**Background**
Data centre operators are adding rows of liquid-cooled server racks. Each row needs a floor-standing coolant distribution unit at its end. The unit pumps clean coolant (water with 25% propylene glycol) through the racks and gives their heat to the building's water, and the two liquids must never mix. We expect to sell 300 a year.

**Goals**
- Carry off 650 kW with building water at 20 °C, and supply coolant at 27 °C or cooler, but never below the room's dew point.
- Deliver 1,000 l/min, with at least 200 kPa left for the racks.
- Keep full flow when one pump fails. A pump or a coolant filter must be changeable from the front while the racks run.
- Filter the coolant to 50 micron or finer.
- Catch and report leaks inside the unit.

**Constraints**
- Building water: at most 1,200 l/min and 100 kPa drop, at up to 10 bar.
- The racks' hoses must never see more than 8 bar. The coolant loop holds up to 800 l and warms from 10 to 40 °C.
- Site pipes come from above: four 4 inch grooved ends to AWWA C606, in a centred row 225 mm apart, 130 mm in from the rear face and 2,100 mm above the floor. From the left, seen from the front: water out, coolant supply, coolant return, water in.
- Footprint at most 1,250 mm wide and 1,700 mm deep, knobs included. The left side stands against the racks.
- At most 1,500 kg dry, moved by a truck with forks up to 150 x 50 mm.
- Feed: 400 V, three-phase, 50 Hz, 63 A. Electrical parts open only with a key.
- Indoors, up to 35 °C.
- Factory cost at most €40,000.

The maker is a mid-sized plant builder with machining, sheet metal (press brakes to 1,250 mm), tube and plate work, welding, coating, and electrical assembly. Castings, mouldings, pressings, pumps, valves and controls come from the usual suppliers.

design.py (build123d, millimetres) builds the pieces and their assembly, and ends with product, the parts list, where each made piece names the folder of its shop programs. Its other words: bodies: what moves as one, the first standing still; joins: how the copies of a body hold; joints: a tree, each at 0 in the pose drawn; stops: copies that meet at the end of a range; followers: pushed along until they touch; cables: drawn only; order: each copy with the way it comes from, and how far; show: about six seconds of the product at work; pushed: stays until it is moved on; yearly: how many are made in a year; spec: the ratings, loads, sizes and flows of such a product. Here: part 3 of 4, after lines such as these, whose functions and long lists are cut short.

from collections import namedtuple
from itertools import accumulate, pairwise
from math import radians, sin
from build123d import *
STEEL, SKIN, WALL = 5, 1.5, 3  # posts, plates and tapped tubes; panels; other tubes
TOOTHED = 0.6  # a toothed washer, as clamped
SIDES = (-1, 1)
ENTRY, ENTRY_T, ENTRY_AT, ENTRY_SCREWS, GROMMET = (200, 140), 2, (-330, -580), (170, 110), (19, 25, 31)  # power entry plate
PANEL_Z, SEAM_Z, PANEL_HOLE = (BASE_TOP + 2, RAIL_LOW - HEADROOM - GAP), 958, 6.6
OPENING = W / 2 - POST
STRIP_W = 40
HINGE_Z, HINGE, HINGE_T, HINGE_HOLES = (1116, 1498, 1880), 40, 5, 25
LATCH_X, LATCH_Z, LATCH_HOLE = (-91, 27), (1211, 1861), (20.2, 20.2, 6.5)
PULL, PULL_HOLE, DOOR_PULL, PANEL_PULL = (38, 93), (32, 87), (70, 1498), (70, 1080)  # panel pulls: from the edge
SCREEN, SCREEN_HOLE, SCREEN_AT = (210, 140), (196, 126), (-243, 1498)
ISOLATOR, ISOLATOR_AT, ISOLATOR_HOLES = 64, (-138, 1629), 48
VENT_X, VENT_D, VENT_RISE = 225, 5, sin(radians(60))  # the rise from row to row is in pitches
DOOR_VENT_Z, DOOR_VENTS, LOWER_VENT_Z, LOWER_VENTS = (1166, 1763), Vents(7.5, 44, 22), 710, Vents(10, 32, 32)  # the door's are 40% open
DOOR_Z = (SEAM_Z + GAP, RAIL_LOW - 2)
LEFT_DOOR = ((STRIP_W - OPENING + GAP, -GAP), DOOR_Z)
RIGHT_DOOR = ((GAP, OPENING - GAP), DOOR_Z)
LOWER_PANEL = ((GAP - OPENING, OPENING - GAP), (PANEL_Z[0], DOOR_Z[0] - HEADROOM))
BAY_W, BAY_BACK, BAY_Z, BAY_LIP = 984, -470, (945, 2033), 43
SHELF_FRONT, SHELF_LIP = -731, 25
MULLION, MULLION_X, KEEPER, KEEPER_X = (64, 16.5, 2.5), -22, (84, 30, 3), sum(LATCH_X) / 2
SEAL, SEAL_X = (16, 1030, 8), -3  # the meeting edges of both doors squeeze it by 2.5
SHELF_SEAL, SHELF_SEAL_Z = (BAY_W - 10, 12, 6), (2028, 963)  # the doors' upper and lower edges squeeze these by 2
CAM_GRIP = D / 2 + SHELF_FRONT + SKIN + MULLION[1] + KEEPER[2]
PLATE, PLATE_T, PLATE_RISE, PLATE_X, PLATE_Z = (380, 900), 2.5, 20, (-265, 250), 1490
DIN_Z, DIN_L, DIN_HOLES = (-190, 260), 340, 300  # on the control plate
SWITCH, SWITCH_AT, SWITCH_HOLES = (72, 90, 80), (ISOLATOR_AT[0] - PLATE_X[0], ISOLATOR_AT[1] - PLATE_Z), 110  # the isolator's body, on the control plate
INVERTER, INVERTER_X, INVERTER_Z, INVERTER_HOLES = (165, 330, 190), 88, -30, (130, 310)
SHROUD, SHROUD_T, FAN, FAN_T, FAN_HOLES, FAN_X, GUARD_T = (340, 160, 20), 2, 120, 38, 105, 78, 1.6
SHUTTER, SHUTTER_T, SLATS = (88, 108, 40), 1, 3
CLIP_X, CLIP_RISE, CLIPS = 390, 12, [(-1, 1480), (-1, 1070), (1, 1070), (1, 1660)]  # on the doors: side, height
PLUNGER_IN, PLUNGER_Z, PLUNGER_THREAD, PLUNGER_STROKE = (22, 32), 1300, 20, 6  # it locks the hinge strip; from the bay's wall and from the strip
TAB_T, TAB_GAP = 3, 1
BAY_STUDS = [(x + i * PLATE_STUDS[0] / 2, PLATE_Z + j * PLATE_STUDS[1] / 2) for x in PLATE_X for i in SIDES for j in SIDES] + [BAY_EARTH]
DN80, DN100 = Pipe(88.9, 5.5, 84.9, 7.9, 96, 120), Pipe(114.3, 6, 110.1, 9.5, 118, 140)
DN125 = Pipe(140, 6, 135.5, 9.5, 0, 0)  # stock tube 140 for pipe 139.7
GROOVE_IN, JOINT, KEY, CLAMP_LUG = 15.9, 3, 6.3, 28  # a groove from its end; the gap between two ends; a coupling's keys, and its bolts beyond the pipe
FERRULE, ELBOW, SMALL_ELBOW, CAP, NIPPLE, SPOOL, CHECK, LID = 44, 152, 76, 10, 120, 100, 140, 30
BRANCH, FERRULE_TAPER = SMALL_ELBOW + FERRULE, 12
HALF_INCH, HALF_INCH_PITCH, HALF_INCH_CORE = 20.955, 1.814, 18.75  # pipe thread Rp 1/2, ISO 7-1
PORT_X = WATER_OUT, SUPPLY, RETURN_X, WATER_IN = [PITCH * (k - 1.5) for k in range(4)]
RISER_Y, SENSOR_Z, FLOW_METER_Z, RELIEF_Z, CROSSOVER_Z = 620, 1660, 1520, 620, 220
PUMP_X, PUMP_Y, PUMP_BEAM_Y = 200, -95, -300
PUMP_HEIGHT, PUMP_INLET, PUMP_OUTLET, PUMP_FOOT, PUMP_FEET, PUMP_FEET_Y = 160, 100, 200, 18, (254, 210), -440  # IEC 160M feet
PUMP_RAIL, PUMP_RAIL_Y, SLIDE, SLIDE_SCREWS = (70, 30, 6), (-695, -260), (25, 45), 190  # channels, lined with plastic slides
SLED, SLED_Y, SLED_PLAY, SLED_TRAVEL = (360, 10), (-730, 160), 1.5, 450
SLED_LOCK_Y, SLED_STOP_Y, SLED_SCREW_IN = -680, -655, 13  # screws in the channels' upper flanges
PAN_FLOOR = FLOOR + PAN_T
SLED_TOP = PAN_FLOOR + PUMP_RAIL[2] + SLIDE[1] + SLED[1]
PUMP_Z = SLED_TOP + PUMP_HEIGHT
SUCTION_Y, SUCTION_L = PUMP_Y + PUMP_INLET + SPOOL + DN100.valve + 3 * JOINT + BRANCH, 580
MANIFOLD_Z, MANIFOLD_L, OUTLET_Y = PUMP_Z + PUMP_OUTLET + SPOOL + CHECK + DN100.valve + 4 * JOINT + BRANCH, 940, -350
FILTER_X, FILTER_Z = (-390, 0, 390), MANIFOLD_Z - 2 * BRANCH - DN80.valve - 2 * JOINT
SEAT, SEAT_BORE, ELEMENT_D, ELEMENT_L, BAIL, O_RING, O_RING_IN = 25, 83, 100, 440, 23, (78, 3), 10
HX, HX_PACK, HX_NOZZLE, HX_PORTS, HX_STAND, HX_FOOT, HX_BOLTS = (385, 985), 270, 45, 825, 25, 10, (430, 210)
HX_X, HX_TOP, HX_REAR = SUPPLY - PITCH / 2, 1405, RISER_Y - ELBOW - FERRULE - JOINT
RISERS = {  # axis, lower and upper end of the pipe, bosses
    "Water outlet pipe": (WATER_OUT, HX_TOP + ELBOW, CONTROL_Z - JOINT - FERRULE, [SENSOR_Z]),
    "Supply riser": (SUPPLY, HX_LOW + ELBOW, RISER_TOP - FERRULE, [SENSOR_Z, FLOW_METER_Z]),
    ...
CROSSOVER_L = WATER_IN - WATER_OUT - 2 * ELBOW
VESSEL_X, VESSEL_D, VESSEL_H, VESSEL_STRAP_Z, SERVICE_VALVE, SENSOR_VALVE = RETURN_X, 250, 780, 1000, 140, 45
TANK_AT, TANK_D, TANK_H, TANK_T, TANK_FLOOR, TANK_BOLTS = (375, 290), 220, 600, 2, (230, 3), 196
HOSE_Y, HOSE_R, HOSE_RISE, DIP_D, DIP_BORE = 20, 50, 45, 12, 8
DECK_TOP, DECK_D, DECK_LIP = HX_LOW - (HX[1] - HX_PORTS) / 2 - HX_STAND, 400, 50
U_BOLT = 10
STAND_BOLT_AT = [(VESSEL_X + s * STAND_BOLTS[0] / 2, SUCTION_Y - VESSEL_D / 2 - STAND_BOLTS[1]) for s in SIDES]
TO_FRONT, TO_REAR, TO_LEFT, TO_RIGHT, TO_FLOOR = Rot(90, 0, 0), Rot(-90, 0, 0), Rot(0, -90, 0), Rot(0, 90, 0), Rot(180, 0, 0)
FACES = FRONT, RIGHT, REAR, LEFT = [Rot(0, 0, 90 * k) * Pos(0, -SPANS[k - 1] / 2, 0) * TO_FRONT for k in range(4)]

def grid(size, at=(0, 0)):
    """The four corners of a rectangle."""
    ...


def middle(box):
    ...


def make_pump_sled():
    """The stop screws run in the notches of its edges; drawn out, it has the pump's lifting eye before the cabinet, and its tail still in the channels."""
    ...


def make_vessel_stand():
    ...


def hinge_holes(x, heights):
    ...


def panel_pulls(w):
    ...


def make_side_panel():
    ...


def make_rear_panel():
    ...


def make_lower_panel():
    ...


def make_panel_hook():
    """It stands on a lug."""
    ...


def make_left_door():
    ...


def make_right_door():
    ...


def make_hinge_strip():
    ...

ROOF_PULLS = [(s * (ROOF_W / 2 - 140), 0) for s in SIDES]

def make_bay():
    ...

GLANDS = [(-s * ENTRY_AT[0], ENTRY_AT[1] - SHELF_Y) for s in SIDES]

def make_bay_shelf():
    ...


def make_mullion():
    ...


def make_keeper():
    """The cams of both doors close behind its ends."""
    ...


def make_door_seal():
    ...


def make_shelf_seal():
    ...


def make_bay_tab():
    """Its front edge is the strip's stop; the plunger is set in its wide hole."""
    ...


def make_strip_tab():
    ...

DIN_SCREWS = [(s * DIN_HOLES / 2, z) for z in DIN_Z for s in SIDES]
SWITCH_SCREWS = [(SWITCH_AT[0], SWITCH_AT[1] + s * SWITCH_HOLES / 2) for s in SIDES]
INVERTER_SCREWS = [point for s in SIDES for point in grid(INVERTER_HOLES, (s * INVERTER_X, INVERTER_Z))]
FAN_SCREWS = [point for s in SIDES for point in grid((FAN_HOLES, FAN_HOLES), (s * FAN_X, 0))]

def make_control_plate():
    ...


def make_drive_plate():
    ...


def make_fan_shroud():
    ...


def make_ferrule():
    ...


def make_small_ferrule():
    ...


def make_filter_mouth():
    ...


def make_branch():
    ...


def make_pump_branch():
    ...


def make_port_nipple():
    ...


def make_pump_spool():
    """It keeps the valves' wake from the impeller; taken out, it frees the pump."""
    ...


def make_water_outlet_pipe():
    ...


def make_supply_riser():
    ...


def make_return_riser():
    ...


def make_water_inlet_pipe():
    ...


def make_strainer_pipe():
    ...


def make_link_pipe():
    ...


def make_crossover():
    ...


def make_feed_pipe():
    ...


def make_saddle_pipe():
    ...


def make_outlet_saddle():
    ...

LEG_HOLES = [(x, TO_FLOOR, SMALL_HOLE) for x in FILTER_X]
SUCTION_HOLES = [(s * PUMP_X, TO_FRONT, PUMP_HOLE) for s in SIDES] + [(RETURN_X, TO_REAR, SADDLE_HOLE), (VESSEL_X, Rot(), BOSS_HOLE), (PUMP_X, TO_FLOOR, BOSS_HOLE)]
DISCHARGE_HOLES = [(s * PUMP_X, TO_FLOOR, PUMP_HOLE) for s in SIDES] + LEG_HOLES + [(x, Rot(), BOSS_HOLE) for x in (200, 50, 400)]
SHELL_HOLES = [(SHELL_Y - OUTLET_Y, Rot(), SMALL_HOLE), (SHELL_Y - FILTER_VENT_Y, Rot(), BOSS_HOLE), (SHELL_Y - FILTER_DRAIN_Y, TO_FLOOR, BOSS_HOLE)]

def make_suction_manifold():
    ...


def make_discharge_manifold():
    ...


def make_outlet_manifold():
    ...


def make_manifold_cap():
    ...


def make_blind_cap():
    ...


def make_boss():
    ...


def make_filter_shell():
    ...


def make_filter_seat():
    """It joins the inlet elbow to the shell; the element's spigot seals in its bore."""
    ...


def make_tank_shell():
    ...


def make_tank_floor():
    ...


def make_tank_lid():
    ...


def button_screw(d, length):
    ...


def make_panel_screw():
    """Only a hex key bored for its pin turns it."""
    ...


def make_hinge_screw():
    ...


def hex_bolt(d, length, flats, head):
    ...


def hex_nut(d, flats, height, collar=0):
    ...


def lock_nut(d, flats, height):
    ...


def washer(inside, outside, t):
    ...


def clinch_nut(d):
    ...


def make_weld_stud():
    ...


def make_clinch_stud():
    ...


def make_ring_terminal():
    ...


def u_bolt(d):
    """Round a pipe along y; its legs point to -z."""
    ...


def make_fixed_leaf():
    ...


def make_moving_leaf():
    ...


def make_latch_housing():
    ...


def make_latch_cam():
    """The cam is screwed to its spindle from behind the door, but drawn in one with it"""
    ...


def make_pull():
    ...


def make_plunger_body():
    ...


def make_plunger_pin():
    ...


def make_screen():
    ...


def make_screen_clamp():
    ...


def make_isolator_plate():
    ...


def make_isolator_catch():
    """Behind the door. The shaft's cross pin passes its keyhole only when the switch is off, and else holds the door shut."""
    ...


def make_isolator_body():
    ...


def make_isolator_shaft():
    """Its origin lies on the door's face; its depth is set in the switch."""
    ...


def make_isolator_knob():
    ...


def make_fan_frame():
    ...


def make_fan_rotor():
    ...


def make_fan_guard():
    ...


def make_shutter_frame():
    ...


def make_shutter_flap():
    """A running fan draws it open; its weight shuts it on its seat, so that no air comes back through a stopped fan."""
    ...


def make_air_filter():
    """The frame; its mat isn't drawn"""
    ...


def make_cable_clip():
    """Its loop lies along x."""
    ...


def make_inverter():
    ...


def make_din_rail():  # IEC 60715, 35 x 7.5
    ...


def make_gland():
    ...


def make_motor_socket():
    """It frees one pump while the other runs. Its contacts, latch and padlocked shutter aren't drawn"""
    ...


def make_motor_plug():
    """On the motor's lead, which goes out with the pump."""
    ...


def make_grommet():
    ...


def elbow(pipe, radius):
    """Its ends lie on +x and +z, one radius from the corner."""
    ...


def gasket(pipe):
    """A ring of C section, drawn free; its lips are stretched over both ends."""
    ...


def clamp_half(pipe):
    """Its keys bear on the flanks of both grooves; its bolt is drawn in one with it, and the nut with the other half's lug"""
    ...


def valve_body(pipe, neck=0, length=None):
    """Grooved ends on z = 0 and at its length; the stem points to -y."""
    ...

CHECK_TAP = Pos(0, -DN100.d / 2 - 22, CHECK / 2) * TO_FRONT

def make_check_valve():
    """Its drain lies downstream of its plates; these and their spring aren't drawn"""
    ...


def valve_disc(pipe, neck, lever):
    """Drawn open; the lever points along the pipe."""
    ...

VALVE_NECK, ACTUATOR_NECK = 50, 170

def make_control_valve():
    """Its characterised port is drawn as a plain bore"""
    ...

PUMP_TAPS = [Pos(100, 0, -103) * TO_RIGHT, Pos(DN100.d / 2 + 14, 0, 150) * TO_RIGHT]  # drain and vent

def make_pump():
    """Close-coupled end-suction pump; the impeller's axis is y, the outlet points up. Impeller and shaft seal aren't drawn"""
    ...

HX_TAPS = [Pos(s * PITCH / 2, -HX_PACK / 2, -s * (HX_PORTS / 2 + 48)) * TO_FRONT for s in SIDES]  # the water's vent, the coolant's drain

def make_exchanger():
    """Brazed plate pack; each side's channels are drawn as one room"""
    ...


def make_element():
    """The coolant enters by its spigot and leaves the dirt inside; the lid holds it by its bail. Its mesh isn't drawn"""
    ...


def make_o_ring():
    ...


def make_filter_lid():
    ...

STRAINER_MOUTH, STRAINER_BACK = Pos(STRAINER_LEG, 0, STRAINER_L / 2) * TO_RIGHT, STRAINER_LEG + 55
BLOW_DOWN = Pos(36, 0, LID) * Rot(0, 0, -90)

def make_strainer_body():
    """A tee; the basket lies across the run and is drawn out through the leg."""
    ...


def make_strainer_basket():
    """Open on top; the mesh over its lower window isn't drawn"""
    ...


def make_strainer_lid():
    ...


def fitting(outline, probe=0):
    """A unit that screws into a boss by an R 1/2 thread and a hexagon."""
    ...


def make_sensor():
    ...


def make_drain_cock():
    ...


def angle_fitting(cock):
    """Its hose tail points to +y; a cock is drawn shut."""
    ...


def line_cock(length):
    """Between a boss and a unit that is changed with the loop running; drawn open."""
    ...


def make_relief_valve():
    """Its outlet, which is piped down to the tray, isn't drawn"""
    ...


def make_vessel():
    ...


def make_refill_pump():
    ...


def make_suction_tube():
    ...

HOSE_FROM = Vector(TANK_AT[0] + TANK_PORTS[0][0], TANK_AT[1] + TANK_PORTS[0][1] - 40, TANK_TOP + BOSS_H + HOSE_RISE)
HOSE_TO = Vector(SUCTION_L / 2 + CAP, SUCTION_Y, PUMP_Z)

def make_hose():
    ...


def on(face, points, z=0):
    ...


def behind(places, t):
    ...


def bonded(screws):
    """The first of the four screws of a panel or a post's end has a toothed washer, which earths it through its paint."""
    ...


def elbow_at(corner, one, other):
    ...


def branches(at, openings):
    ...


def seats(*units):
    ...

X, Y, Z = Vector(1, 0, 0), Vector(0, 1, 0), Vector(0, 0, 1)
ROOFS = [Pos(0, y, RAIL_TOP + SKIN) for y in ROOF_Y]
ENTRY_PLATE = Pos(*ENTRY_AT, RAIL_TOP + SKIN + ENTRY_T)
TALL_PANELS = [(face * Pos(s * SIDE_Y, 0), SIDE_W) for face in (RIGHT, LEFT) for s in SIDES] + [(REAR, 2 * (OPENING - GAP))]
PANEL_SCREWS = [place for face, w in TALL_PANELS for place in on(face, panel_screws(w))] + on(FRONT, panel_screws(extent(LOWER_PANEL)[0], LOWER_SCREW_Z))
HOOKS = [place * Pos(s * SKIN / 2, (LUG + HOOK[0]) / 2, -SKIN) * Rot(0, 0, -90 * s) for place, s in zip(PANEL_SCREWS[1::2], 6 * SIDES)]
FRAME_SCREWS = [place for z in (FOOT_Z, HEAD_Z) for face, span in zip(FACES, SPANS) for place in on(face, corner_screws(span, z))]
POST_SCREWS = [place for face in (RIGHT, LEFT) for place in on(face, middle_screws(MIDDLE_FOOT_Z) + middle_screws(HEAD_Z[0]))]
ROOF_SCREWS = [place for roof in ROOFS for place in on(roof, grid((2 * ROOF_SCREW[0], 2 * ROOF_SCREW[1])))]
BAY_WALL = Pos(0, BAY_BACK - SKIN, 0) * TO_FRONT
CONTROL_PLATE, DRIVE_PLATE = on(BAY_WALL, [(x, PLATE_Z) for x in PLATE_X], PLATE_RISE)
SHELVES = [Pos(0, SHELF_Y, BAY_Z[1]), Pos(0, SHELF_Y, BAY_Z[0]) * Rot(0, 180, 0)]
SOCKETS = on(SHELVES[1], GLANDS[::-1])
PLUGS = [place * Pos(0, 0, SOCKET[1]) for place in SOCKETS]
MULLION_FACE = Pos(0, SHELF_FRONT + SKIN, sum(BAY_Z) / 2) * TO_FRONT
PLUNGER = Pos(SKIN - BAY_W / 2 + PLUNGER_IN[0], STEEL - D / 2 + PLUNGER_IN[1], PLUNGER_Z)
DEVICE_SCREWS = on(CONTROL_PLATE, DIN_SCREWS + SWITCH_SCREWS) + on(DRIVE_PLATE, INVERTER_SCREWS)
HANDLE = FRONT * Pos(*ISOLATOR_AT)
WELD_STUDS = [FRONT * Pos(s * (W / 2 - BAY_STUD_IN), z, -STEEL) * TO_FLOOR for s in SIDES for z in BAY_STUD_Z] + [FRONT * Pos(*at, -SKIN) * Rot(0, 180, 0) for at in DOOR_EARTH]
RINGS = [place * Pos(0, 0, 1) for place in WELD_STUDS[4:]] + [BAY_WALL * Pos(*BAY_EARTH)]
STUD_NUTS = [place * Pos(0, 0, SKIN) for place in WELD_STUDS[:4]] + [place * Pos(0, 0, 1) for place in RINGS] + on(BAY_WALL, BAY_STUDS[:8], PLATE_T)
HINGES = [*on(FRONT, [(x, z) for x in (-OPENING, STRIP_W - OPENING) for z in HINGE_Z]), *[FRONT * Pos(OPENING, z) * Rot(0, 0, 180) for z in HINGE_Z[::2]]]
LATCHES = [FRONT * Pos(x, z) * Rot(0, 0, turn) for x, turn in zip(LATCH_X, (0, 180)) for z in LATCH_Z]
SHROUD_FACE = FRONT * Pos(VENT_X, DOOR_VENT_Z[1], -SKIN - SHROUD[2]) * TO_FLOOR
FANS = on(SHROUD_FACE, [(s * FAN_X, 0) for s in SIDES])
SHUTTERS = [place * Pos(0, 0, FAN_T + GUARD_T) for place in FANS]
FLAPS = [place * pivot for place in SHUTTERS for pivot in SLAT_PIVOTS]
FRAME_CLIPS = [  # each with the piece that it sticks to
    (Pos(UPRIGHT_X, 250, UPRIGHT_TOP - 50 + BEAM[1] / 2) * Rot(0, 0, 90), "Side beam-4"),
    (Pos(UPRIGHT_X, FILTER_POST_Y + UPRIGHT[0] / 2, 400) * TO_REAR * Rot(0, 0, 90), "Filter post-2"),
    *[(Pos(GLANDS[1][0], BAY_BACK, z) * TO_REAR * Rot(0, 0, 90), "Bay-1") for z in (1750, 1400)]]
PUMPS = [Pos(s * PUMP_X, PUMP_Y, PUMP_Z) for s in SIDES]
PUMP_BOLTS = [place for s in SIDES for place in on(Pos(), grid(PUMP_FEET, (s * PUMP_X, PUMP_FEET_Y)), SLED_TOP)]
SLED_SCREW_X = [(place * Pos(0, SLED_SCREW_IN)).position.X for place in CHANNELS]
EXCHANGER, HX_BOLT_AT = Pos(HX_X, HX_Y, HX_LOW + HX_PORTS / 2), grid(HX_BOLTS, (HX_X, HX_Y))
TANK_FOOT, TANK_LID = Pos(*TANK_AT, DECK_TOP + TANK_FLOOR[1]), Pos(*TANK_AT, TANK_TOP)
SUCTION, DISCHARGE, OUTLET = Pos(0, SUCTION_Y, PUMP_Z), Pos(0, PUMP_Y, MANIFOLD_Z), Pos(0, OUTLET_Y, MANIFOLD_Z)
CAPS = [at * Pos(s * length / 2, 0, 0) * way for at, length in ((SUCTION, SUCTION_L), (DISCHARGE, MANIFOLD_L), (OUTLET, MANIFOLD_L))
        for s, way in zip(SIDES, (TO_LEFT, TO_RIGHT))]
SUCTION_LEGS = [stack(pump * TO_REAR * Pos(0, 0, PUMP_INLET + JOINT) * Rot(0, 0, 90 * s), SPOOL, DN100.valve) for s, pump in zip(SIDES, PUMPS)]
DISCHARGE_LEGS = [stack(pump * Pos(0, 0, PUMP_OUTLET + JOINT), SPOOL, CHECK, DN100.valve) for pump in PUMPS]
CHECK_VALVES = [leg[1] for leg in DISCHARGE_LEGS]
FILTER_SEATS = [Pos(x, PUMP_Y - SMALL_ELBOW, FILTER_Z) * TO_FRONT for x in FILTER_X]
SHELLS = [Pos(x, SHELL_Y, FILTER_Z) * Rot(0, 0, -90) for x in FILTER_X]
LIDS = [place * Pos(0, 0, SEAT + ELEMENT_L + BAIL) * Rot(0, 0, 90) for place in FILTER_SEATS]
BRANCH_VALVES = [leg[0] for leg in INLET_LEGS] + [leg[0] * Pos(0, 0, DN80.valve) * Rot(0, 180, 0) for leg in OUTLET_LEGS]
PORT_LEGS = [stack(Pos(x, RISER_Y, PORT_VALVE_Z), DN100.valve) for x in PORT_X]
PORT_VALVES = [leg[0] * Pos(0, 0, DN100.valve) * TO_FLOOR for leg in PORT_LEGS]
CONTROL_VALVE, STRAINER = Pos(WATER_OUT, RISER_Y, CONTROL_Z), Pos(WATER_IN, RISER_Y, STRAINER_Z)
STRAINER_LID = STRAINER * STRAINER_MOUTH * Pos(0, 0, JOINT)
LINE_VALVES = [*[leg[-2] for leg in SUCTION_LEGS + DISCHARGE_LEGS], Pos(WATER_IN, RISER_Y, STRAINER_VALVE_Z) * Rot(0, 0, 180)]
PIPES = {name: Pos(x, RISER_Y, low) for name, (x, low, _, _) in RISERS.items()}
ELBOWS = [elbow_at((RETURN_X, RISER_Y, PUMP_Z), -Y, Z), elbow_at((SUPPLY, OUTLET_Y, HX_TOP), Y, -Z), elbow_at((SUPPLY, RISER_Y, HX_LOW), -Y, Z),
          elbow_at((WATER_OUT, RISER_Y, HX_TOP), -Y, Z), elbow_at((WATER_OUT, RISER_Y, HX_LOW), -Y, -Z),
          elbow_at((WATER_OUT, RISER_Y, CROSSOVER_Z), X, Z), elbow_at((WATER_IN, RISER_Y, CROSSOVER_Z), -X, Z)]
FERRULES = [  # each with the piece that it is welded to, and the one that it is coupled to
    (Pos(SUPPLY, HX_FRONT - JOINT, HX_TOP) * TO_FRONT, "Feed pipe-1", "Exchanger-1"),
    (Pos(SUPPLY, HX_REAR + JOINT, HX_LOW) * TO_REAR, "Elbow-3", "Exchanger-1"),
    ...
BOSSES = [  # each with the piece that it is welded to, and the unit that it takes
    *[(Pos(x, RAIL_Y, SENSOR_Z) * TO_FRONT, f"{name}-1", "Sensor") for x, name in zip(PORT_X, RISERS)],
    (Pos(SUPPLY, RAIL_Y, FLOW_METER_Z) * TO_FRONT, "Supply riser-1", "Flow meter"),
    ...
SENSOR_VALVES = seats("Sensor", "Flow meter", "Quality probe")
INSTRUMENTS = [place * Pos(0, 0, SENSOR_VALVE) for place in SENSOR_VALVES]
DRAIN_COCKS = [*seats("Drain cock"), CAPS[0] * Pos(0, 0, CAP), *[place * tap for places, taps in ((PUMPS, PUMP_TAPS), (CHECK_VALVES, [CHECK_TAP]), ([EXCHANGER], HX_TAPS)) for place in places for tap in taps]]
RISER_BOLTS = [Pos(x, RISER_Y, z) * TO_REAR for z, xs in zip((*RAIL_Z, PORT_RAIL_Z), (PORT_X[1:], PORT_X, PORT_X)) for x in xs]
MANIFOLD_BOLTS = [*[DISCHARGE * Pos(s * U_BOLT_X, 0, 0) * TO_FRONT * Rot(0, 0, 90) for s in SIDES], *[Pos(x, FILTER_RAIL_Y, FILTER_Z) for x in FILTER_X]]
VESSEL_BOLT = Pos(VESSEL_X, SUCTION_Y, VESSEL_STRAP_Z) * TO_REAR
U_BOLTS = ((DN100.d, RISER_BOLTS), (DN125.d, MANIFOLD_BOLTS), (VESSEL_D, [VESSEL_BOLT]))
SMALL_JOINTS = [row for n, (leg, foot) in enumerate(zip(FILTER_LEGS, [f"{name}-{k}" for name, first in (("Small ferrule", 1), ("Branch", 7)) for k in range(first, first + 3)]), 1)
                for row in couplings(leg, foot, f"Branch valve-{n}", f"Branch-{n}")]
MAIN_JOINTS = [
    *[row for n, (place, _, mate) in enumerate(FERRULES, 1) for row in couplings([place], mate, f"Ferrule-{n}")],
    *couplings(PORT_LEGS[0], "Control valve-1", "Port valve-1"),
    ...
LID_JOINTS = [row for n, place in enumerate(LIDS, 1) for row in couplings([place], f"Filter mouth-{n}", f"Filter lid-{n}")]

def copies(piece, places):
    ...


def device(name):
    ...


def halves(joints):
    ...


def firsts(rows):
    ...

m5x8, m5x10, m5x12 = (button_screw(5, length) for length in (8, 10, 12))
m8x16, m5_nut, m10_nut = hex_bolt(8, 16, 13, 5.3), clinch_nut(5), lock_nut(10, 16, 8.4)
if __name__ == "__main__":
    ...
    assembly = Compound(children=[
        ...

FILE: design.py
        *copies(button_screw(3.5, 9.5), on(ENTRY_PLATE, grid(ENTRY_SCREWS))),  # Entry screw
        ENTRY_PLATE * make_grommet(),  # Grommet-1
        *copies(make_side_panel(), [place * Pos(0, sum(PANEL_Z) / 2) for place, _ in TALL_PANELS[:4]]),  # Side panel
        REAR * Pos(0, sum(PANEL_Z) / 2) * make_rear_panel(),  # Rear panel-1

        FRONT * Pos(*middle(LOWER_PANEL)) * make_lower_panel(),  # Lower panel-1
        *copies(make_panel_hook(), HOOKS),  # Panel hook

        *copies(make_panel_screw(), bonded(PANEL_SCREWS)),  # Panel screw
        *copies(washer(5.3, 10, TOOTHED), (PANEL_SCREWS + ROOF_SCREWS + FRAME_SCREWS + POST_SCREWS)[::4]),  # Toothed washer
        *copies(m5_nut, behind(PANEL_SCREWS, STEEL)),  # Lug nut
        *copies(make_pull(), [place for face, w in TALL_PANELS for place in on(face, panel_pulls(w))] + [place for roof in ROOFS for place in on(roof, ROOF_PULLS)] + on(FRONT, [(s * DOOR_PULL[0], DOOR_PULL[1]) for s in SIDES])),  # Pull
        FRONT * Pos(STRIP_W / 2 - OPENING, sum(DOOR_Z) / 2) * make_hinge_strip(),  # Hinge strip-1
        FRONT * Pos(*middle(LEFT_DOOR)) * make_left_door(),  # Left door-1
        FRONT * Pos(*middle(RIGHT_DOOR)) * make_right_door(),  # Right door-1
        *copies(make_fixed_leaf(), HINGES),  # Fixed leaf
        *copies(make_moving_leaf(), HINGES),  # Moving leaf
        *copies(make_hinge_screw(), [place for s in SIDES for hinge in HINGES for place in on(hinge, hinge_holes(s * HINGE_HOLES / 2, [0]), HINGE_T)]),  # Hinge screw
        *copies(m5_nut, behind([place for hinge in HINGES[3:] for place in on(hinge, hinge_holes(HINGE_HOLES / 2, [0]))], SKIN)),  # Door nut
        *copies(make_latch_housing(), LATCHES),  # Latch housing
        *copies(make_latch_cam(), LATCHES),  # Latch cam
        *copies(hex_nut(22, 27, 4), [place * Pos(0, 0, -SKIN - 4) for place in LATCHES]),  # Latch nut
        FRONT * Pos(*SCREEN_AT) * make_screen(),  # Screen-1
        FRONT * Pos(*SCREEN_AT, -SKIN) * make_screen_clamp(),  # Screen clamp-1
        HANDLE * make_isolator_plate(),  # Isolator plate-1
        HANDLE * Pos(0, 0, -SKIN) * make_isolator_catch(),  # Isolator catch-1
        HANDLE * make_isolator_knob(),  # Isolator knob-1
        HANDLE * make_isolator_shaft(),  # Isolator shaft-1
        CONTROL_PLATE * Pos(*SWITCH_AT) * make_isolator_body(),  # Isolator body-1
        SHROUD_FACE * make_fan_shroud(),  # Fan shroud-1
        *copies(make_fan_frame(), FANS),  # Fan frame
        *copies(make_fan_rotor(), FANS),  # Fan rotor
        *copies(make_fan_guard(), [place * Pos(0, 0, FAN_T) for place in FANS]),  # Fan guard
        *copies(make_shutter_frame(), SHUTTERS),  # Shutter frame
        *copies(make_shutter_flap(), FLAPS),  # Shutter flap
        FRONT * Pos(VENT_X, DOOR_VENT_Z[0], -SKIN) * TO_FLOOR * make_air_filter(),  # Air filter-1
        *copies(button_screw(4, 45), on(SHROUD_FACE, FAN_SCREWS, FAN_T + GUARD_T + SHUTTER_T)),  # Fan screw
        *copies(clinch_nut(4), behind(on(SHROUD_FACE, FAN_SCREWS), SHROUD_T)),  # Fan nut
        *copies(make_cable_clip(), [FRONT * Pos(side * CLIP_X, z, -SKIN) * TO_FLOOR for side, z in CLIPS] + firsts(FRAME_CLIPS)),  # Cable clip
        Pos(0, BAY_BACK, sum(BAY_Z) / 2) * make_bay(),  # Bay-1
        *copies(make_bay_shelf(), SHELVES),  # Bay shelf
        MULLION_FACE * Pos(MULLION_X, 0) * Rot(0, 0, 90) * make_mullion(),  # Mullion-1
        *copies(make_keeper(), on(FRONT, [(KEEPER_X, z) for z in LATCH_Z], KEEPER[2] - CAM_GRIP)),  # Keeper
        MULLION_FACE * Pos(SEAL_X, 0) * make_door_seal(),  # Door seal-1
        *copies(make_shelf_seal(), [Pos(0, SHELF_FRONT, z) * TO_FRONT for z in SHELF_SEAL_Z]),  # Shelf seal
        PLUNGER * make_bay_tab(),  # Bay tab-1
        PLUNGER * Pos(0, 0, -PLUNGER_THREAD - TAB_GAP) * make_strip_tab(),  # Strip tab-1
        PLUNGER * make_plunger_body(),  # Plunger body-1
        PLUNGER * make_plunger_pin(),  # Plunger pin-1
        PLUNGER * Pos(0, 0, -TAB_T - 6) * hex_nut(12, 18, 6),  # Plunger nut-1
        *copies(make_weld_stud(), WELD_STUDS),  # Weld stud
        *copies(make_clinch_stud(), on(BAY_WALL, BAY_STUDS, -SKIN)),  # Clinch stud
        *copies(make_ring_terminal(), RINGS),  # Earth terminal
        *copies(hex_nut(6, 10, 6, 14.2), STUD_NUTS),  # Stud nut
        *copies(make_gland(), on(SHELVES[0], GLANDS)),  # Gland
        *copies(hex_nut(32, 36, 4), on(SHELVES[0], GLANDS, -SKIN - 4)),  # Gland nut
        *copies(make_motor_socket(), SOCKETS),  # Motor socket
        *copies(hex_nut(32, 36, 4), behind(SOCKETS, SKIN)),  # Socket nut
        *copies(make_motor_plug(), PLUGS),  # Motor plug
        CONTROL_PLATE * make_control_plate(),  # Control plate-1
        DRIVE_PLATE * make_drive_plate(),  # Drive plate-1
        *copies(make_din_rail(), on(CONTROL_PLATE, [(0, z) for z in DIN_Z])),  # Device rail
        *copies(make_inverter(), on(DRIVE_PLATE, [(s * INVERTER_X, INVERTER_Z) for s in SIDES])),  # Inverter
        *copies(m5x8, on(CONTROL_PLATE, DIN_SCREWS, 1) + on(CONTROL_PLATE, SWITCH_SCREWS, 2.5) + on(DRIVE_PLATE, INVERTER_SCREWS, 2.5)),  # Device screw
        *copies(m5_nut, behind(DEVICE_SCREWS, PLATE_T)),  # Device nut
        device("Terminals-1"),  # Terminals-1
        device("Control breaker-1"),  # Control breaker-1
        device("Drive breaker-1"),  # Drive breaker-1
        device("Drive breaker-2"),  # Drive breaker-2
        device("Dew point sensor-1"),  # Dew point sensor-1
        device("Controller-1"),  # Controller-1
        device("Power supply-1"),  # Power supply-1
        *copies(make_pump_sled(), [Pos(s * PUMP_X, 0, SLED_TOP) for s in SIDES]),  # Pump sled
        *copies(m8x16, [Pos(x, SLED_LOCK_Y, SLED_TOP + 16) for x in SLED_SCREW_X]),  # Sled lock screw
        *copies(m8x16, [Pos(x, SLED_STOP_Y, PAN_FLOOR + PUMP_RAIL[0]) for x in SLED_SCREW_X]),  # Sled stop screw
        *copies(make_pump(), PUMPS),  # Pump
        *copies(hex_bolt(12, 50, 18, 7.5), [place * Pos(0, 0, PUMP_FOOT + 2.5) for place in PUMP_BOLTS]),  # Pump bolt
        *copies(washer(13, 24, 2.5), [place * Pos(0, 0, PUMP_FOOT) for place in PUMP_BOLTS]),  # Pump washer
        *copies(lock_nut(12, 18, 10.8), behind(PUMP_BOLTS, SLED[1])),  # Pump nut
        EXCHANGER * make_exchanger(),  # Exchanger-1
        *copies(hex_bolt(10, 30, 16, 6.4), on(Pos(), HX_BOLT_AT, DECK_TOP + HX_FOOT)),  # Exchanger bolt
        Pos(VESSEL_X, SUCTION_Y - VESSEL_D / 2, DECK_TOP) * TO_REAR * make_vessel_stand(),  # Vessel stand-1
        *copies(hex_bolt(10, 25, 16, 6.4), on(Pos(), STAND_BOLT_AT, DECK_TOP + STEEL)),  # Stand bolt
        *copies(m10_nut, behind(on(Pos(), HX_BOLT_AT + STAND_BOLT_AT, DECK_TOP), STEEL)),  # Deck nut
        SUCTION * make_suction_manifold(),  # Suction manifold-1
        DISCHARGE * make_discharge_manifold(),  # Discharge manifold-1
        OUTLET * make_outlet_manifold(),  # Outlet manifold-1
        *copies(make_manifold_cap(), CAPS[:2]),  # Manifold cap
        *copies(make_blind_cap(), CAPS[2:]),  # Blind cap
        *copies(make_pump_branch(), branches(SUCTION, SUCTION_HOLES[:2]) + branches(DISCHARGE, DISCHARGE_HOLES[:2])),  # Pump branch
        *copies(make_branch(), branches(DISCHARGE, LEG_HOLES) + branches(OUTLET, LEG_HOLES) + [place for shell in SHELLS for place in branches(shell, SHELL_HOLES[:1])]),  # Branch
        *copies(make_pump_spool(), firsts(SUCTION_LEGS + DISCHARGE_LEGS)),  # Pump spool
        Pos(RETURN_X, RISER_Y - ELBOW, PUMP_Z) * TO_FRONT * make_saddle_pipe(),  # Saddle pipe-1
        Pos(SUPPLY, OUTLET_Y, HX_TOP - ELBOW) * TO_FLOOR * make_outlet_saddle(),  # Outlet saddle-1
        Pos(SUPPLY, OUTLET_Y + ELBOW, HX_TOP) * TO_REAR * make_feed_pipe(),  # Feed pipe-1
        *copies(elbow(DN100, ELBOW), ELBOWS),  # Elbow
        PIPES["Water outlet pipe"] * make_water_outlet_pipe(),  # Water outlet pipe-1
        PIPES["Supply riser"] * make_supply_riser(),  # Supply riser-1
        PIPES["Return riser"] * make_return_riser(),  # Return riser-1

        PIPES["Water inlet pipe"] * make_water_inlet_pipe(),  # Water inlet pipe-1
        PIPES["Strainer pipe"] * make_strainer_pipe(),  # Strainer pipe-1
        PIPES["Link pipe"] * make_link_pipe(),  # Link pipe-1
        Pos(-CROSSOVER_L / 2, RISER_Y, CROSSOVER_Z) * TO_RIGHT * Rot(0, 0, 90) * make_crossover(),  # Crossover-1
        *copies(make_ferrule(), firsts(FERRULES)),  # Ferrule
        *copies(make_boss(), firsts(BOSSES)),  # Boss
        *copies(make_port_nipple(), [leg[1] for leg in PORT_LEGS]),  # Port nipple

        *copies(make_small_ferrule(), [Pos(x, PUMP_Y, FILTER_Z + BRANCH) * TO_FLOOR for x in FILTER_X]),  # Small ferrule
        *copies(elbow(DN80, SMALL_ELBOW), [elbow_at((x, PUMP_Y, FILTER_Z), -Y, Z) for x in FILTER_X]),  # Small elbow
        *copies(make_filter_seat(), FILTER_SEATS),  # Filter seat
        *copies(make_filter_shell(), SHELLS),  # Filter shell
        *copies(make_filter_mouth(), behind(LIDS, JOINT)),  # Filter mouth
        *copies(make_element(), [place * Pos(0, 0, SEAT) for place in FILTER_SEATS]),  # Filter element
        *copies(make_o_ring(), [place * Pos(0, 0, SEAT - O_RING_IN) for place in FILTER_SEATS]),  # Element O-ring
        *copies(make_filter_lid(), LIDS),  # Filter lid
        STRAINER * make_strainer_body(),  # Strainer body-1
        STRAINER * STRAINER_MOUTH * make_strainer_basket(),  # Strainer basket-1
        STRAINER_LID * make_strainer_lid(),  # Strainer lid-1
        *copies(valve_body(DN80, VALVE_NECK), BRANCH_VALVES),  # Branch valve
        *copies(valve_disc(DN80, VALVE_NECK, DN80.lever), BRANCH_VALVES),  # Branch valve disc
        *copies(valve_body(DN100, VALVE_NECK), LINE_VALVES),  # Line valve
        *copies(valve_disc(DN100, VALVE_NECK, DN100.lever), LINE_VALVES),  # Line valve disc
        *copies(valve_body(DN100, VALVE_NECK), PORT_VALVES),  # Port valve
        *copies(valve_disc(DN100, VALVE_NECK, DN100.lever), PORT_VALVES),  # Port valve disc
        CONTROL_VALVE * make_control_valve(),  # Control valve-1
        CONTROL_VALVE * valve_disc(DN100, ACTUATOR_NECK, 40),  # Control valve disc-1
        *copies(make_check_valve(), CHECK_VALVES),  # Check valve
        *copies(gasket(DN80), firsts(SMALL_JOINTS)),  # Branch gasket
        *copies(gasket(DN100), firsts(MAIN_JOINTS)),  # Main gasket
        *copies(gasket(DN125), firsts(LID_JOINTS)),  # Lid gasket
        *copies(clamp_half(DN80), halves(SMALL_JOINTS)),  # Branch clamp
        *copies(clamp_half(DN100), halves(MAIN_JOINTS)),  # Main clamp
        *copies(clamp_half(DN125), halves(LID_JOINTS)),  # Lid clamp
        *copies(u_bolt(DN100.d), RISER_BOLTS),  # Riser U-bolt
        *copies(u_bolt(DN125.d), MANIFOLD_BOLTS),  # Manifold U-bolt
        VESSEL_BOLT * u_bolt(VESSEL_D),  # Vessel U-bolt-1
        *copies(m10_nut, behind([place * Pos(s * (d + U_BOLT) / 2, 0, -d / 2) for d, places in U_BOLTS for place in places for s in SIDES], STEEL)),  # U-bolt nut
        *copies(line_cock(SENSOR_VALVE), SENSOR_VALVES),  # Sensor valve
        *copies(make_sensor(), INSTRUMENTS[:6]),  # Sensor
        INSTRUMENTS[6] * fitting([(12, 10), (12, 30), (28, 30), (28, 85)], SENSOR_VALVE + 60),  # Flow meter-1
        INSTRUMENTS[7] * fitting([(16, 10), (16, 70)], SENSOR_VALVE + 60),  # Quality probe-1
        *copies(make_relief_valve(), seats("Relief valve")),  # Relief valve
        *copies(make_relief_valve(), seats("Water relief valve")),  # Water relief valve
        *copies(fitting([(22, 10), (22, 65), (5, 70), (5, 80)]), seats("Air vent")),  # Air vent
        *copies(make_drain_cock(), DRAIN_COCKS),  # Drain cock
        *copies(angle_fitting(True), [*seats("Angle cock"), STRAINER_LID * BLOW_DOWN]),  # Angle cock
        *copies(angle_fitting(False), seats("Drain elbow")),  # Drain elbow
        *copies(line_cock(SERVICE_VALVE), seats("Service valve")),  # Service valve
        seats("Service valve")[0] * Pos(0, 0, SERVICE_VALVE) * make_vessel(),  # Expansion vessel-1
        TANK_FOOT * make_tank_floor(),  # Tank floor-1
        TANK_FOOT * make_tank_shell(),  # Tank shell-1
        TANK_LID * make_tank_lid(),  # Tank lid-1
        *copies(m5x10, on(TANK_FOOT, grid((TANK_BOLTS, TANK_BOLTS)))),  # Tank screw
        *copies(make_refill_pump(), seats("Refill pump")),  # Refill pump
        *copies(make_suction_tube(), seats("Refill pump")),  # Suction tube
        *copies(fitting([(10, 10), (10, 35)], TANK_H - 80), seats("Level switch")),  # Level switch
        *copies(fitting([(22, 10), (22, 35)]), seats("Filler cap")),  # Filler cap
        Pos(*HOSE_TO) * make_hose(),  # Refill hose-1
    ])


def nos(name, *numbers):
    """Names of copies: one number, or the first and the last."""
    return [f"{name}-{n}" for n in range(numbers[0], numbers[-1] + 1)]


def made(material, finish, *names):
    return {name: {"folder": name.lower().replace(" ", "_"), "material": material, "finish": finish} for name in names}


def bought(name, material, finish, grams, *threads):
    return {"bought": name, "material": material, "finish": finish, "grams": grams, **({"threads": list(threads)} if threads else {})}


def thread(male, d, pitch, start, end):
    return {"male": male, "d": d, "pitch": pitch, "from": list(start), "to": list(end)}


def screwed_in(name, grams, *threads, material="stainless steel 316", finish="stainless steel"):
    return bought(name, material, finish, grams, thread(True, HALF_INCH, HALF_INCH_PITCH, (0, 0, 0), (0, 0, -13)), *threads)


def tapped(*places):
    return [thread(False, HALF_INCH, HALF_INCH_PITCH, point(place, 0, 0, 0), point(place, 0, 0, -16)) for place in places]


def u_bolt_threads(d):
    return [thread(True, U_BOLT, 1.5, (x, 0, -d / 2 - 20), (x, 0, -d / 2 + 15)) for x in (-(d + U_BOLT) / 2, (d + U_BOLT) / 2)]


def point(place, *at):
    return [round(v, 2) for v in (place * Pos(*at)).position]


def way_of(place, *along):
    return [round(v, 3) for v in (place * Pos(*along)).position - place.position]


def hinge(name, on_body, place, at, axis, limits, **more):
    return {"name": name, "type": "hinge", "on": on_body, "moves": name, "at": point(place, *at), "axis": way_of(place, *axis), **({"range": limits} if limits else {}), **more}


def put(names, way, travel=60):
    return {"put": [names] if isinstance(names, str) else names, "from": list(way), "travel": travel}


def group(name, first, *steps):
    return {"group": name, "steps": [{"put": [first]}, *steps]}


def welds(one, *others):
    return [[one, other, "weld"] for other in others]


def chain(*names):
    return [[a, b, "weld"] for a, b in pairwise(names)]


def seal(size, *numbers, way=1):
    """Gaskets are pushed over the ends that are there."""
    return [put(f"{size} gasket-{n}", way_of(CLAMPED[size][1][n - 1][0], 0, 0, way), 15) for n in numbers]


def close(size, *numbers, room=9):
    """The halves of a coupling come from both sides."""
    pipe, joints = CLAMPED[size]
    return [put(f"{size} clamp-{n + first}", way_of(joints[n - 1][0], s, 0, 0), pipe.d / 2 + room) for n in numbers for first, s in ((0, 1), (len(joints), -1))]


def clamp_threads(pipe):
    lug = pipe.d / 2 + CLAMP_LUG
    return [thread(True, 10, 1.5, (1, lug, 0), (-16, lug, 0)), thread(False, 10, 1.5, (16, -lug, 0), (1, -lug, 0))]


CLAMPED = {"Branch": (DN80, SMALL_JOINTS), "Main": (DN100, MAIN_JOINTS), "Lid": (DN125, LID_JOINTS)}
BLACK, GREY, INOX = "#26262a paint", "#d8d8d8 paint", "stainless steel"
S316, EPDM = "stainless steel 316", "rubber EPDM"
HINGE_UNIT, LATCH_UNIT = "surface hinge 40 x 40 x 5, stainless, 25 kg a pair", "quarter-turn latch M22, 8 mm square, cam 30, grip 40"
SCREEN_UNIT, SHUTTER_UNIT = "touch screen 8 inch 24 V 12 W, with its clamp frame", "gravity back-draught shutter for a 120 fan"
ISOLATOR_UNIT, HANDLE_UNIT = "main switch 63 A 400 V 3-pole with overload trip, base mounted, with extension shaft and finger-safe terminal covers IP20", "door-coupling handle with interlock, plate 64 x 64"
FAN_UNIT, GLAND_UNIT = "fan 120 x 38 24 V 7 W 109 CFM 100 Pa", "brass cable gland M32 x 1.5, cable 14 to 21 mm"
COUPLER_UNIT = "switch-rated plug and socket 32 A 400 V, 3 poles and earth, IP66, latching, shuttered, padlockable, neck M32 x 1.5"
SMALL_UNIT, PORT_UNIT = (f"butterfly valve {size} PN16, grooved ends, EPDM seat, notched lever, Cv {cv}" for size, cv in (("DN80", 420), ("DN100", 750)))
PLUNGER_UNIT = "sprung index plunger with rest position, thread M12 x 1.5, pin 6, stroke 6, 400 N side load"
CONTROL_UNIT = "equal-percentage two-way control valve DN100 PN16, grooved ends, with spring-return actuator 24 V 12 W, Cv 170"
STRAINER_UNIT = "grooved tee strainer DN100 PN16, basket 500 micron, Cv 250"

PIECES = {
    **made("mild steel S235", BLACK, "Base side", "Sill", "Fork tunnel", "Cross member", "Foot", "Stringer", "Pump rail", "Opposite pump rail", "Pump sled", "Upright", "Side beam", "Deck",
           "Riser rail", "Port rail", "Filter post", "Filter rail", "Manifold bracket", "Vessel stand", "Left post", "Right post", "Rear post", "Middle post", "End rail", "Right rail", "Left rail", "Roof beam"),
    **made("steel DC01", BLACK, "Side panel", "Rear panel", "Roof panel", "Entry roof", "Panel hook", "Pump pan"),
    **made("steel DC01", GREY, "Lower panel", "Left door", "Right door", "Fan shroud", "Bay", "Bay shelf", "Mullion", "Keeper", "Bay tab", "Strip tab"),
    **made("mild steel S235", GREY, "Hinge strip"),
    **made("galvanised steel DX51D", "zinc steel", "Control plate", "Drive plate", "Entry plate"),
    **made("foam", "black foam", "Door seal", "Shelf seal"),
    **made("HDPE", "white plastic", "Pump slide"),
    **made("stainless steel 304", INOX, "Drip tray", "Drip plate", "Drain rim", "Tank shell", "Tank floor", "Tank lid"),
    **made(S316, INOX, *RISERS, "Crossover", "Feed pipe", "Saddle pipe", "Outlet saddle", "Suction manifold", "Discharge manifold", "Outlet manifold", "Manifold cap", "Blind cap",
           "Branch", "Pump branch", "Pump spool", "Ferrule", "Small ferrule", "Boss", "Port nipple", "Filter seat", "Filter shell", "Filter mouth"),
    **{name: {"bought": "ISO7380 M5x12", "finish": "blackened steel"} for name in ("Corner screw", "Post screw")},
    "Roof screw": {"bought": "ISO7380 M5x8", "finish": "blackened steel"},
    "Panel screw": bought("button-head security screw M5 x 10, hex socket with a pin", "steel", "blackened steel", 2.6, thread(True, 5, 0.8, (0, 0, 0), (0, 0, -10))),
    "Tray screw": {"bought": "ISO7380 M5x8", "finish": INOX},
    "Tank screw": {"bought": "ISO7380 M5x10", "finish": INOX},
    **{name: {"bought": "CLINCH M5"} for name in ("Lug nut", "Door nut", "Device nut")},
    "Fan nut": {"bought": "CLINCH M4"},
    "Toothed washer": bought("toothed washer M5, DIN 6798 A", "spring steel", "blackened steel", 0.3),
    "Device screw": {"bought": "ISO7380 M5x8", "finish": "zinc steel"},
    "Hinge screw": {"bought": "ISO10642 M5x10", "finish": "blackened steel"},
    "Fan screw": {"bought": "ISO7045 M4x45"},
    "Slide screw": {"bought": "ISO7380 M5x30", "finish": INOX},
    **{name: {"bought": "ISO4017 M8x16", "finish": INOX} for name in ("Sled lock screw", "Sled stop screw")},
    "Element O-ring": {"bought": "ORING 78x3", "material": EPDM},
    "Entry screw": {"bought": "TAPPING 3.5x9.5"},
    "Pump bolt": {"bought": "ISO4017 M12x50", "finish": INOX},
    "Pump washer": {"bought": "ISO7089 M12", "finish": INOX},
    "Pump nut": {"bought": "ISO7040 M12", "finish": INOX},
    "Exchanger bolt": {"bought": "ISO4017 M10x30"},
    "Stand bolt": {"bought": "ISO4017 M10x25"},
    "Deck nut": {"bought": "ISO7040 M10"},
    "U-bolt nut": {"bought": "ISO7040 M10", "finish": INOX},
    "Clinch stud": {"bought": "STUD M6x16"},
    "Earth terminal": bought("ring terminal M6, 6 mm2", "copper", "tin", 2),
    "Weld stud": bought("weld stud M6 x 12, ISO 13918 PT", "mild steel S235", "copper plated steel", 2.5, thread(True, 6, 1, (0, 0, 1), (0, 0, 12))),
    "Stud nut": bought("serrated flange nut M6, DIN 6923", "steel, class 8", "zinc steel", 3.8, thread(False, 6, 1, (0, 0, 0), (0, 0, 6))),
    "Riser U-bolt": bought("U-bolt M10 for pipe 114.3", "stainless steel 304", INOX, 215, *u_bolt_threads(DN100.d)),
    "Manifold U-bolt": bought("U-bolt M10 for pipe 140", "stainless steel 304", INOX, 255, *u_bolt_threads(DN125.d)),
    "Vessel U-bolt": bought("U-bolt M10 for a diameter of 250", "stainless steel 304", INOX, 430, *u_bolt_threads(VESSEL_D)),
    "Pull": bought("snap-in recessed pull 38 x 93", "ABS V0", "black plastic", 14),
    "Fixed leaf": bought(HINGE_UNIT, "stainless steel 304", "chrome", 35),
    "Moving leaf": bought(HINGE_UNIT, "stainless steel 304", "chrome", 30),
    "Latch housing": bought(LATCH_UNIT, "zinc", "black plastic", 55, thread(True, 22, 1.5, (0, 0, 0), (0, 0, -16))),
    "Latch cam": bought(LATCH_UNIT, "zinc steel", "chrome", 70),
    "Latch nut": bought(LATCH_UNIT, "zinc steel", "zinc steel", 8, thread(False, 22, 1.5, (0, 0, 0), (0, 0, 4))),
    "Plunger body": bought(PLUNGER_UNIT, "zinc steel", "zinc steel", 16, thread(True, 12, 1.5, (0, 0, 0), (0, 0, -PLUNGER_THREAD))),
    "Plunger pin": bought(PLUNGER_UNIT, "steel pin with a PA6 knob", "black plastic", 16),
    "Plunger nut": {"bought": "ISO4035 M12x1.5"},
    "Screen": bought(SCREEN_UNIT, "PC-ABS V0", "#55565a plastic", 900),
    "Screen clamp": bought(SCREEN_UNIT, "PC-ABS V0", "black plastic", 50),
    "Isolator plate": bought(HANDLE_UNIT, "PA6 V0", "#f2e200 plastic", 25, *[thread(True, 4, 0.7, (x, y, 0), (x, y, -10)) for x, y in grid((ISOLATOR_HOLES, ISOLATOR_HOLES))]),
    "Isolator catch": bought(HANDLE_UNIT, "PA6 V0", "black plastic", 60, *[thread(False, 4, 0.7, (x, y, 0), (x, y, -12)) for x, y in grid((ISOLATOR_HOLES, ISOLATOR_HOLES))]),
    "Isolator knob": bought(HANDLE_UNIT, "PA6 V0", "#e0000f plastic", 30),
    "Isolator body": bought(ISOLATOR_UNIT, "PA6 V0", "black plastic", 800),
    "Isolator shaft": bought(ISOLATOR_UNIT, "zinc steel", "zinc steel", 80),
    "Shutter frame": bought(SHUTTER_UNIT, "aluminium 5052-H32", "aluminium", 55),
    "Shutter flap": bought(SHUTTER_UNIT, "PC V0", "black plastic", 2),
    "Air filter": bought("dust filter 350 x 160, washable coarse mat in a frame of magnet strip", "ferrite magnet", "black plastic", 200),
    "Fan frame": bought(FAN_UNIT, "PBT-GF30 V0", "black plastic", 180),
    "Fan rotor": bought(FAN_UNIT, "PBT-GF30 V0", "dark grey plastic", 124),
    "Fan guard": bought("finger guard for a 120 fan", "steel", "chrome", 45),
    "Cable clip": bought("self-adhesive cable tie mount 28 x 28 with its tie", "PA6 V0", "white plastic", 4),
    "Gland": bought(GLAND_UNIT, "brass", "nickel", 120, thread(True, 32, 1.5, (0, 0, 0), (0, 0, -8))),
    "Gland nut": bought(GLAND_UNIT, "brass", "nickel", 12, thread(False, 32, 1.5, (0, 0, 0), (0, 0, 4))),
    "Motor socket": bought(COUPLER_UNIT, "PBT-GF30 V0", "red plastic", 320, thread(True, 32, 1.5, (0, 0, 0), (0, 0, -8))),
    "Socket nut": bought(COUPLER_UNIT, "brass", "nickel", 12, thread(False, 32, 1.5, (0, 0, 0), (0, 0, 4))),
    "Motor plug": bought(COUPLER_UNIT, "PBT-GF30 V0", "red plastic", 280),
    "Grommet": bought("rubber grommet for a 25 mm hole, 25 x 19, 2 mm panel", "rubber", "black rubber", 3.5),
    "Device rail": bought("DIN rail 35 x 7.5, 340 long", "galvanised steel DX51D", "zinc steel", 115),
    "Inverter": bought("frequency inverter 400 V 15 kW with its own fan, IP20, loss 380 W", "PC-ABS V0", "dark grey plastic", 6500),
    "Terminals": bought("mains terminal block 400 V 76 A, 5 ways with earth, finger-safe IP20", "PA6 V0", "grey plastic", 130),
    "Drive breaker": bought("circuit breaker 3-pole C40, 400 V, finger-safe IP20", "PA6 V0", "white plastic", 350),
    "Control breaker": bought("circuit breaker 2-pole C4, 400 V, finger-safe IP20", "PA6 V0", "white plastic", 230),
    "Power supply": bought("rail power supply 400 V to 24 V 10 A, finger-safe IP20", "PC V0", "grey plastic", 1000),
    "Controller": bought("programmable controller 24 V 15 W with analogue inputs and outputs", "PC-ABS V0", "dark grey plastic", 650),
    "Dew point sensor": bought("rail-mounted humidity and temperature sensor 24 V", "PC-ABS V0", "white plastic", 70),
    "Pump": bought("close-coupled centrifugal pump, grooved ends DN100, 1140 l/min at 4.8 bar, motor 400 V 15 kW", S316, "#24456e paint", 140000, *tapped(*PUMP_TAPS)),
    "Exchanger": bought("brazed plate heat exchanger 750 kW, 100 plates, 38 m2, grooved ends DN100, PN16, Cv 110", S316, INOX, 165000, *tapped(*HX_TAPS)),
    "Elbow": bought("butt-weld elbow 90 degrees 114.3 x 3, EN 10253-4", S316, INOX, 2000),
    "Small elbow": bought("butt-weld elbow 90 degrees 88.9 x 3, short radius, EN 10253-4", S316, INOX, 780),
    "Branch valve": bought(SMALL_UNIT, S316, INOX, 3000),
    "Branch valve disc": bought(SMALL_UNIT, S316, INOX, 600),
    **{name: bought(PORT_UNIT, S316, INOX, 4200) for name in ("Line valve", "Port valve")},
    **{name: bought(PORT_UNIT, S316, INOX, 900) for name in ("Line valve disc", "Port valve disc")},
    "Control valve": bought(CONTROL_UNIT, S316, "orange paint", 7500),
    "Control valve disc": bought(CONTROL_UNIT, S316, INOX, 900),
    "Check valve": bought("dual-plate check valve DN100 PN16, grooved ends, Cv 390", S316, INOX, 4800, *tapped(CHECK_TAP)),
    "Filter element": bought("pleated mesh filter element 25 micron, 100 x 440", S316, INOX, 900),
    "Filter lid": bought("grooved end cap DN125 PN16", S316, INOX, 1900),

    "Strainer body": bought(STRAINER_UNIT, S316, INOX, 6200),
    "Strainer basket": bought(STRAINER_UNIT, S316, INOX, 700),
    "Strainer lid": bought(STRAINER_UNIT, S316, INOX, 2300, *tapped(BLOW_DOWN)),
    **{f"{name} gasket": bought(f"gasket of a grooved coupling {size}, peroxide-cured EPDM", EPDM, "black rubber", grams)
       for name, size, grams in (("Branch", "DN80", 60), ("Main", "DN100", 75), ("Lid", "DN125", 90))},
    **{f"{name} clamp": bought(f"half of a two-bolt clamp {size}, flexible grooved coupling, 35 bar, with its bolt and nut M10", "ductile iron", "orange paint", grams, *clamp_threads(CLAMPED[name][0]))
       for name, size, grams in (("Branch", "DN80", 620), ("Main", "DN100", 850), ("Lid", "DN125", 1100))},
    "Sensor": screwed_in("pressure and temperature sensor R1/2, 24 V, 0 to 16 bar", 180),
    "Sensor valve": screwed_in("ball cock R1/2 with a gland for an insertion probe, PN25", 190, *tapped(Pos(0, 0, SENSOR_VALVE))),
    "Flow meter": screwed_in("insertion flow meter R1/2, 24 V", 600),
    "Quality probe": screwed_in("conductivity and pH probe R1/2, 24 V", 300),
    "Level switch": screwed_in("float level switch R1/2, 24 V", 250),
    "Relief valve": screwed_in("relief valve R1/2, set to 6.9 bar", 300),
    "Water relief valve": screwed_in("relief valve R1/2, set to 12 bar", 300),
    "Air vent": screwed_in("automatic float air vent R1/2 with its shut-off foot", 250),
    "Drain cock": screwed_in("drain cock R1/2 with cap", 200),
    "Angle cock": screwed_in("angle drain cock R1/2 with hose tail", 200),
    "Drain elbow": screwed_in("elbow R1/2 with hose tail", 110),
    "Filler cap": screwed_in("filler breather R1/2", 40, material="PP", finish="black plastic"),
    "Service valve": screwed_in("lockshield valve R1/2 with extension", 450, *tapped(Pos(0, 0, SERVICE_VALVE))),
    "Expansion vessel": screwed_in("diaphragm expansion vessel 35 l, 10 bar, R1/2", 7000, finish="red paint"),

    "Refill pump": screwed_in("refill pump 24 V 40 W with check valve", 1100, thread(False, DIP_D, 1, (0, 0, -13), (0, 0, 0)),
                              thread(False, HALF_INCH, HALF_INCH_PITCH, (0, -40, HOSE_RISE), (0, -25, HOSE_RISE)), finish="black plastic"),
    "Suction tube": bought("suction tube 12 x 2, 600 long, end M12 x 1", S316, INOX, 290, thread(True, DIP_D, 1, (0, 0, 0), (0, 0, -15))),
    "Refill hose": {**bought("braided EPDM hose DN10, 40 bar burst, crimped swivel ends R1/2", EPDM, INOX, 400, thread(True, HALF_INCH, HALF_INCH_PITCH, (0, 0, 0), (-13, 0, 0)),
                             thread(True, HALF_INCH, HALF_INCH_PITCH, HOSE_FROM - HOSE_TO, HOSE_FROM - HOSE_TO + 13 * Y)), "flexible": True},
    "Leak sensor": bought("self-adhesive spot leak sensor 24 V, wets at 2 mm", "ABS", "orange plastic", 60),
}

PUMP_RAILS, PANELS = nos("Pump rail", 1, 2) + nos("Opposite pump rail", 1, 2), [*nos("Side panel", 1, 4), "Rear panel-1", "Lower panel-1"]
JOINS = [
    # Chassis, MIG welded
    *[join for side in nos("Base side", 1, 2) for join in welds(side, *nos("Sill", 1, 2), *nos("Fork tunnel", 1, 2), *nos("Cross member", 1, 3))],
    *welds("Sill-1", "Foot-1", "Foot-3"), *welds("Sill-2", "Foot-2", "Foot-4"),
    *welds("Pump pan-1", "Fork tunnel-1", "Cross member-1", *PUMP_RAILS, "Drain rim-2"),
    *chain("Stringer-1", "Filter post-1", "Filter rail-1", "Filter post-2", "Stringer-2"),
    *[join for n in (1, 2) for join in welds(f"Stringer-{n}", *nos("Sill", 1, 2), *nos("Fork tunnel", 1, 2), *nos("Cross member", 1, 3), *nos("Upright", 2 * n - 1, 2 * n))],
    *[join for n in range(4) for join in welds(f"Side beam-{n + 1}", *nos("Upright", n % 2 * 2 + 1, n % 2 * 2 + 2))],
    *welds("Deck-1", *nos("Side beam", 1, 2)), *welds("Upright-2", *nos("Riser rail", 1, 2)), *welds("Upright-4", *nos("Riser rail", 1, 2)),
    *welds("Upright-1", "Manifold bracket-1"), *welds("Upright-3", "Manifold bracket-2"),
    *[join for rail in ("Left rail-1", "Right rail-1") for join in welds(rail, *nos("End rail", 1, 2), *nos("Roof beam", 1, 2), "Port rail-1")],
    # Bay, panels and doors: laps spot welded, edges MIG welded, studs by capacitor discharge
    *welds("Bay-1", *nos("Bay shelf", 1, 2), "Bay tab-1"), *welds("Hinge strip-1", "Strip tab-1"), *welds("Mullion-1", *nos("Bay shelf", 1, 2), *nos("Keeper", 1, 2)),
    *welds("Left post-1", *nos("Weld stud", 1, 2)), *welds("Right post-1", *nos("Weld stud", 3, 4)),
    *[join for n, panel in enumerate(PANELS) for join in welds(panel, *nos("Panel hook", 2 * n + 1, 2 * n + 2))],
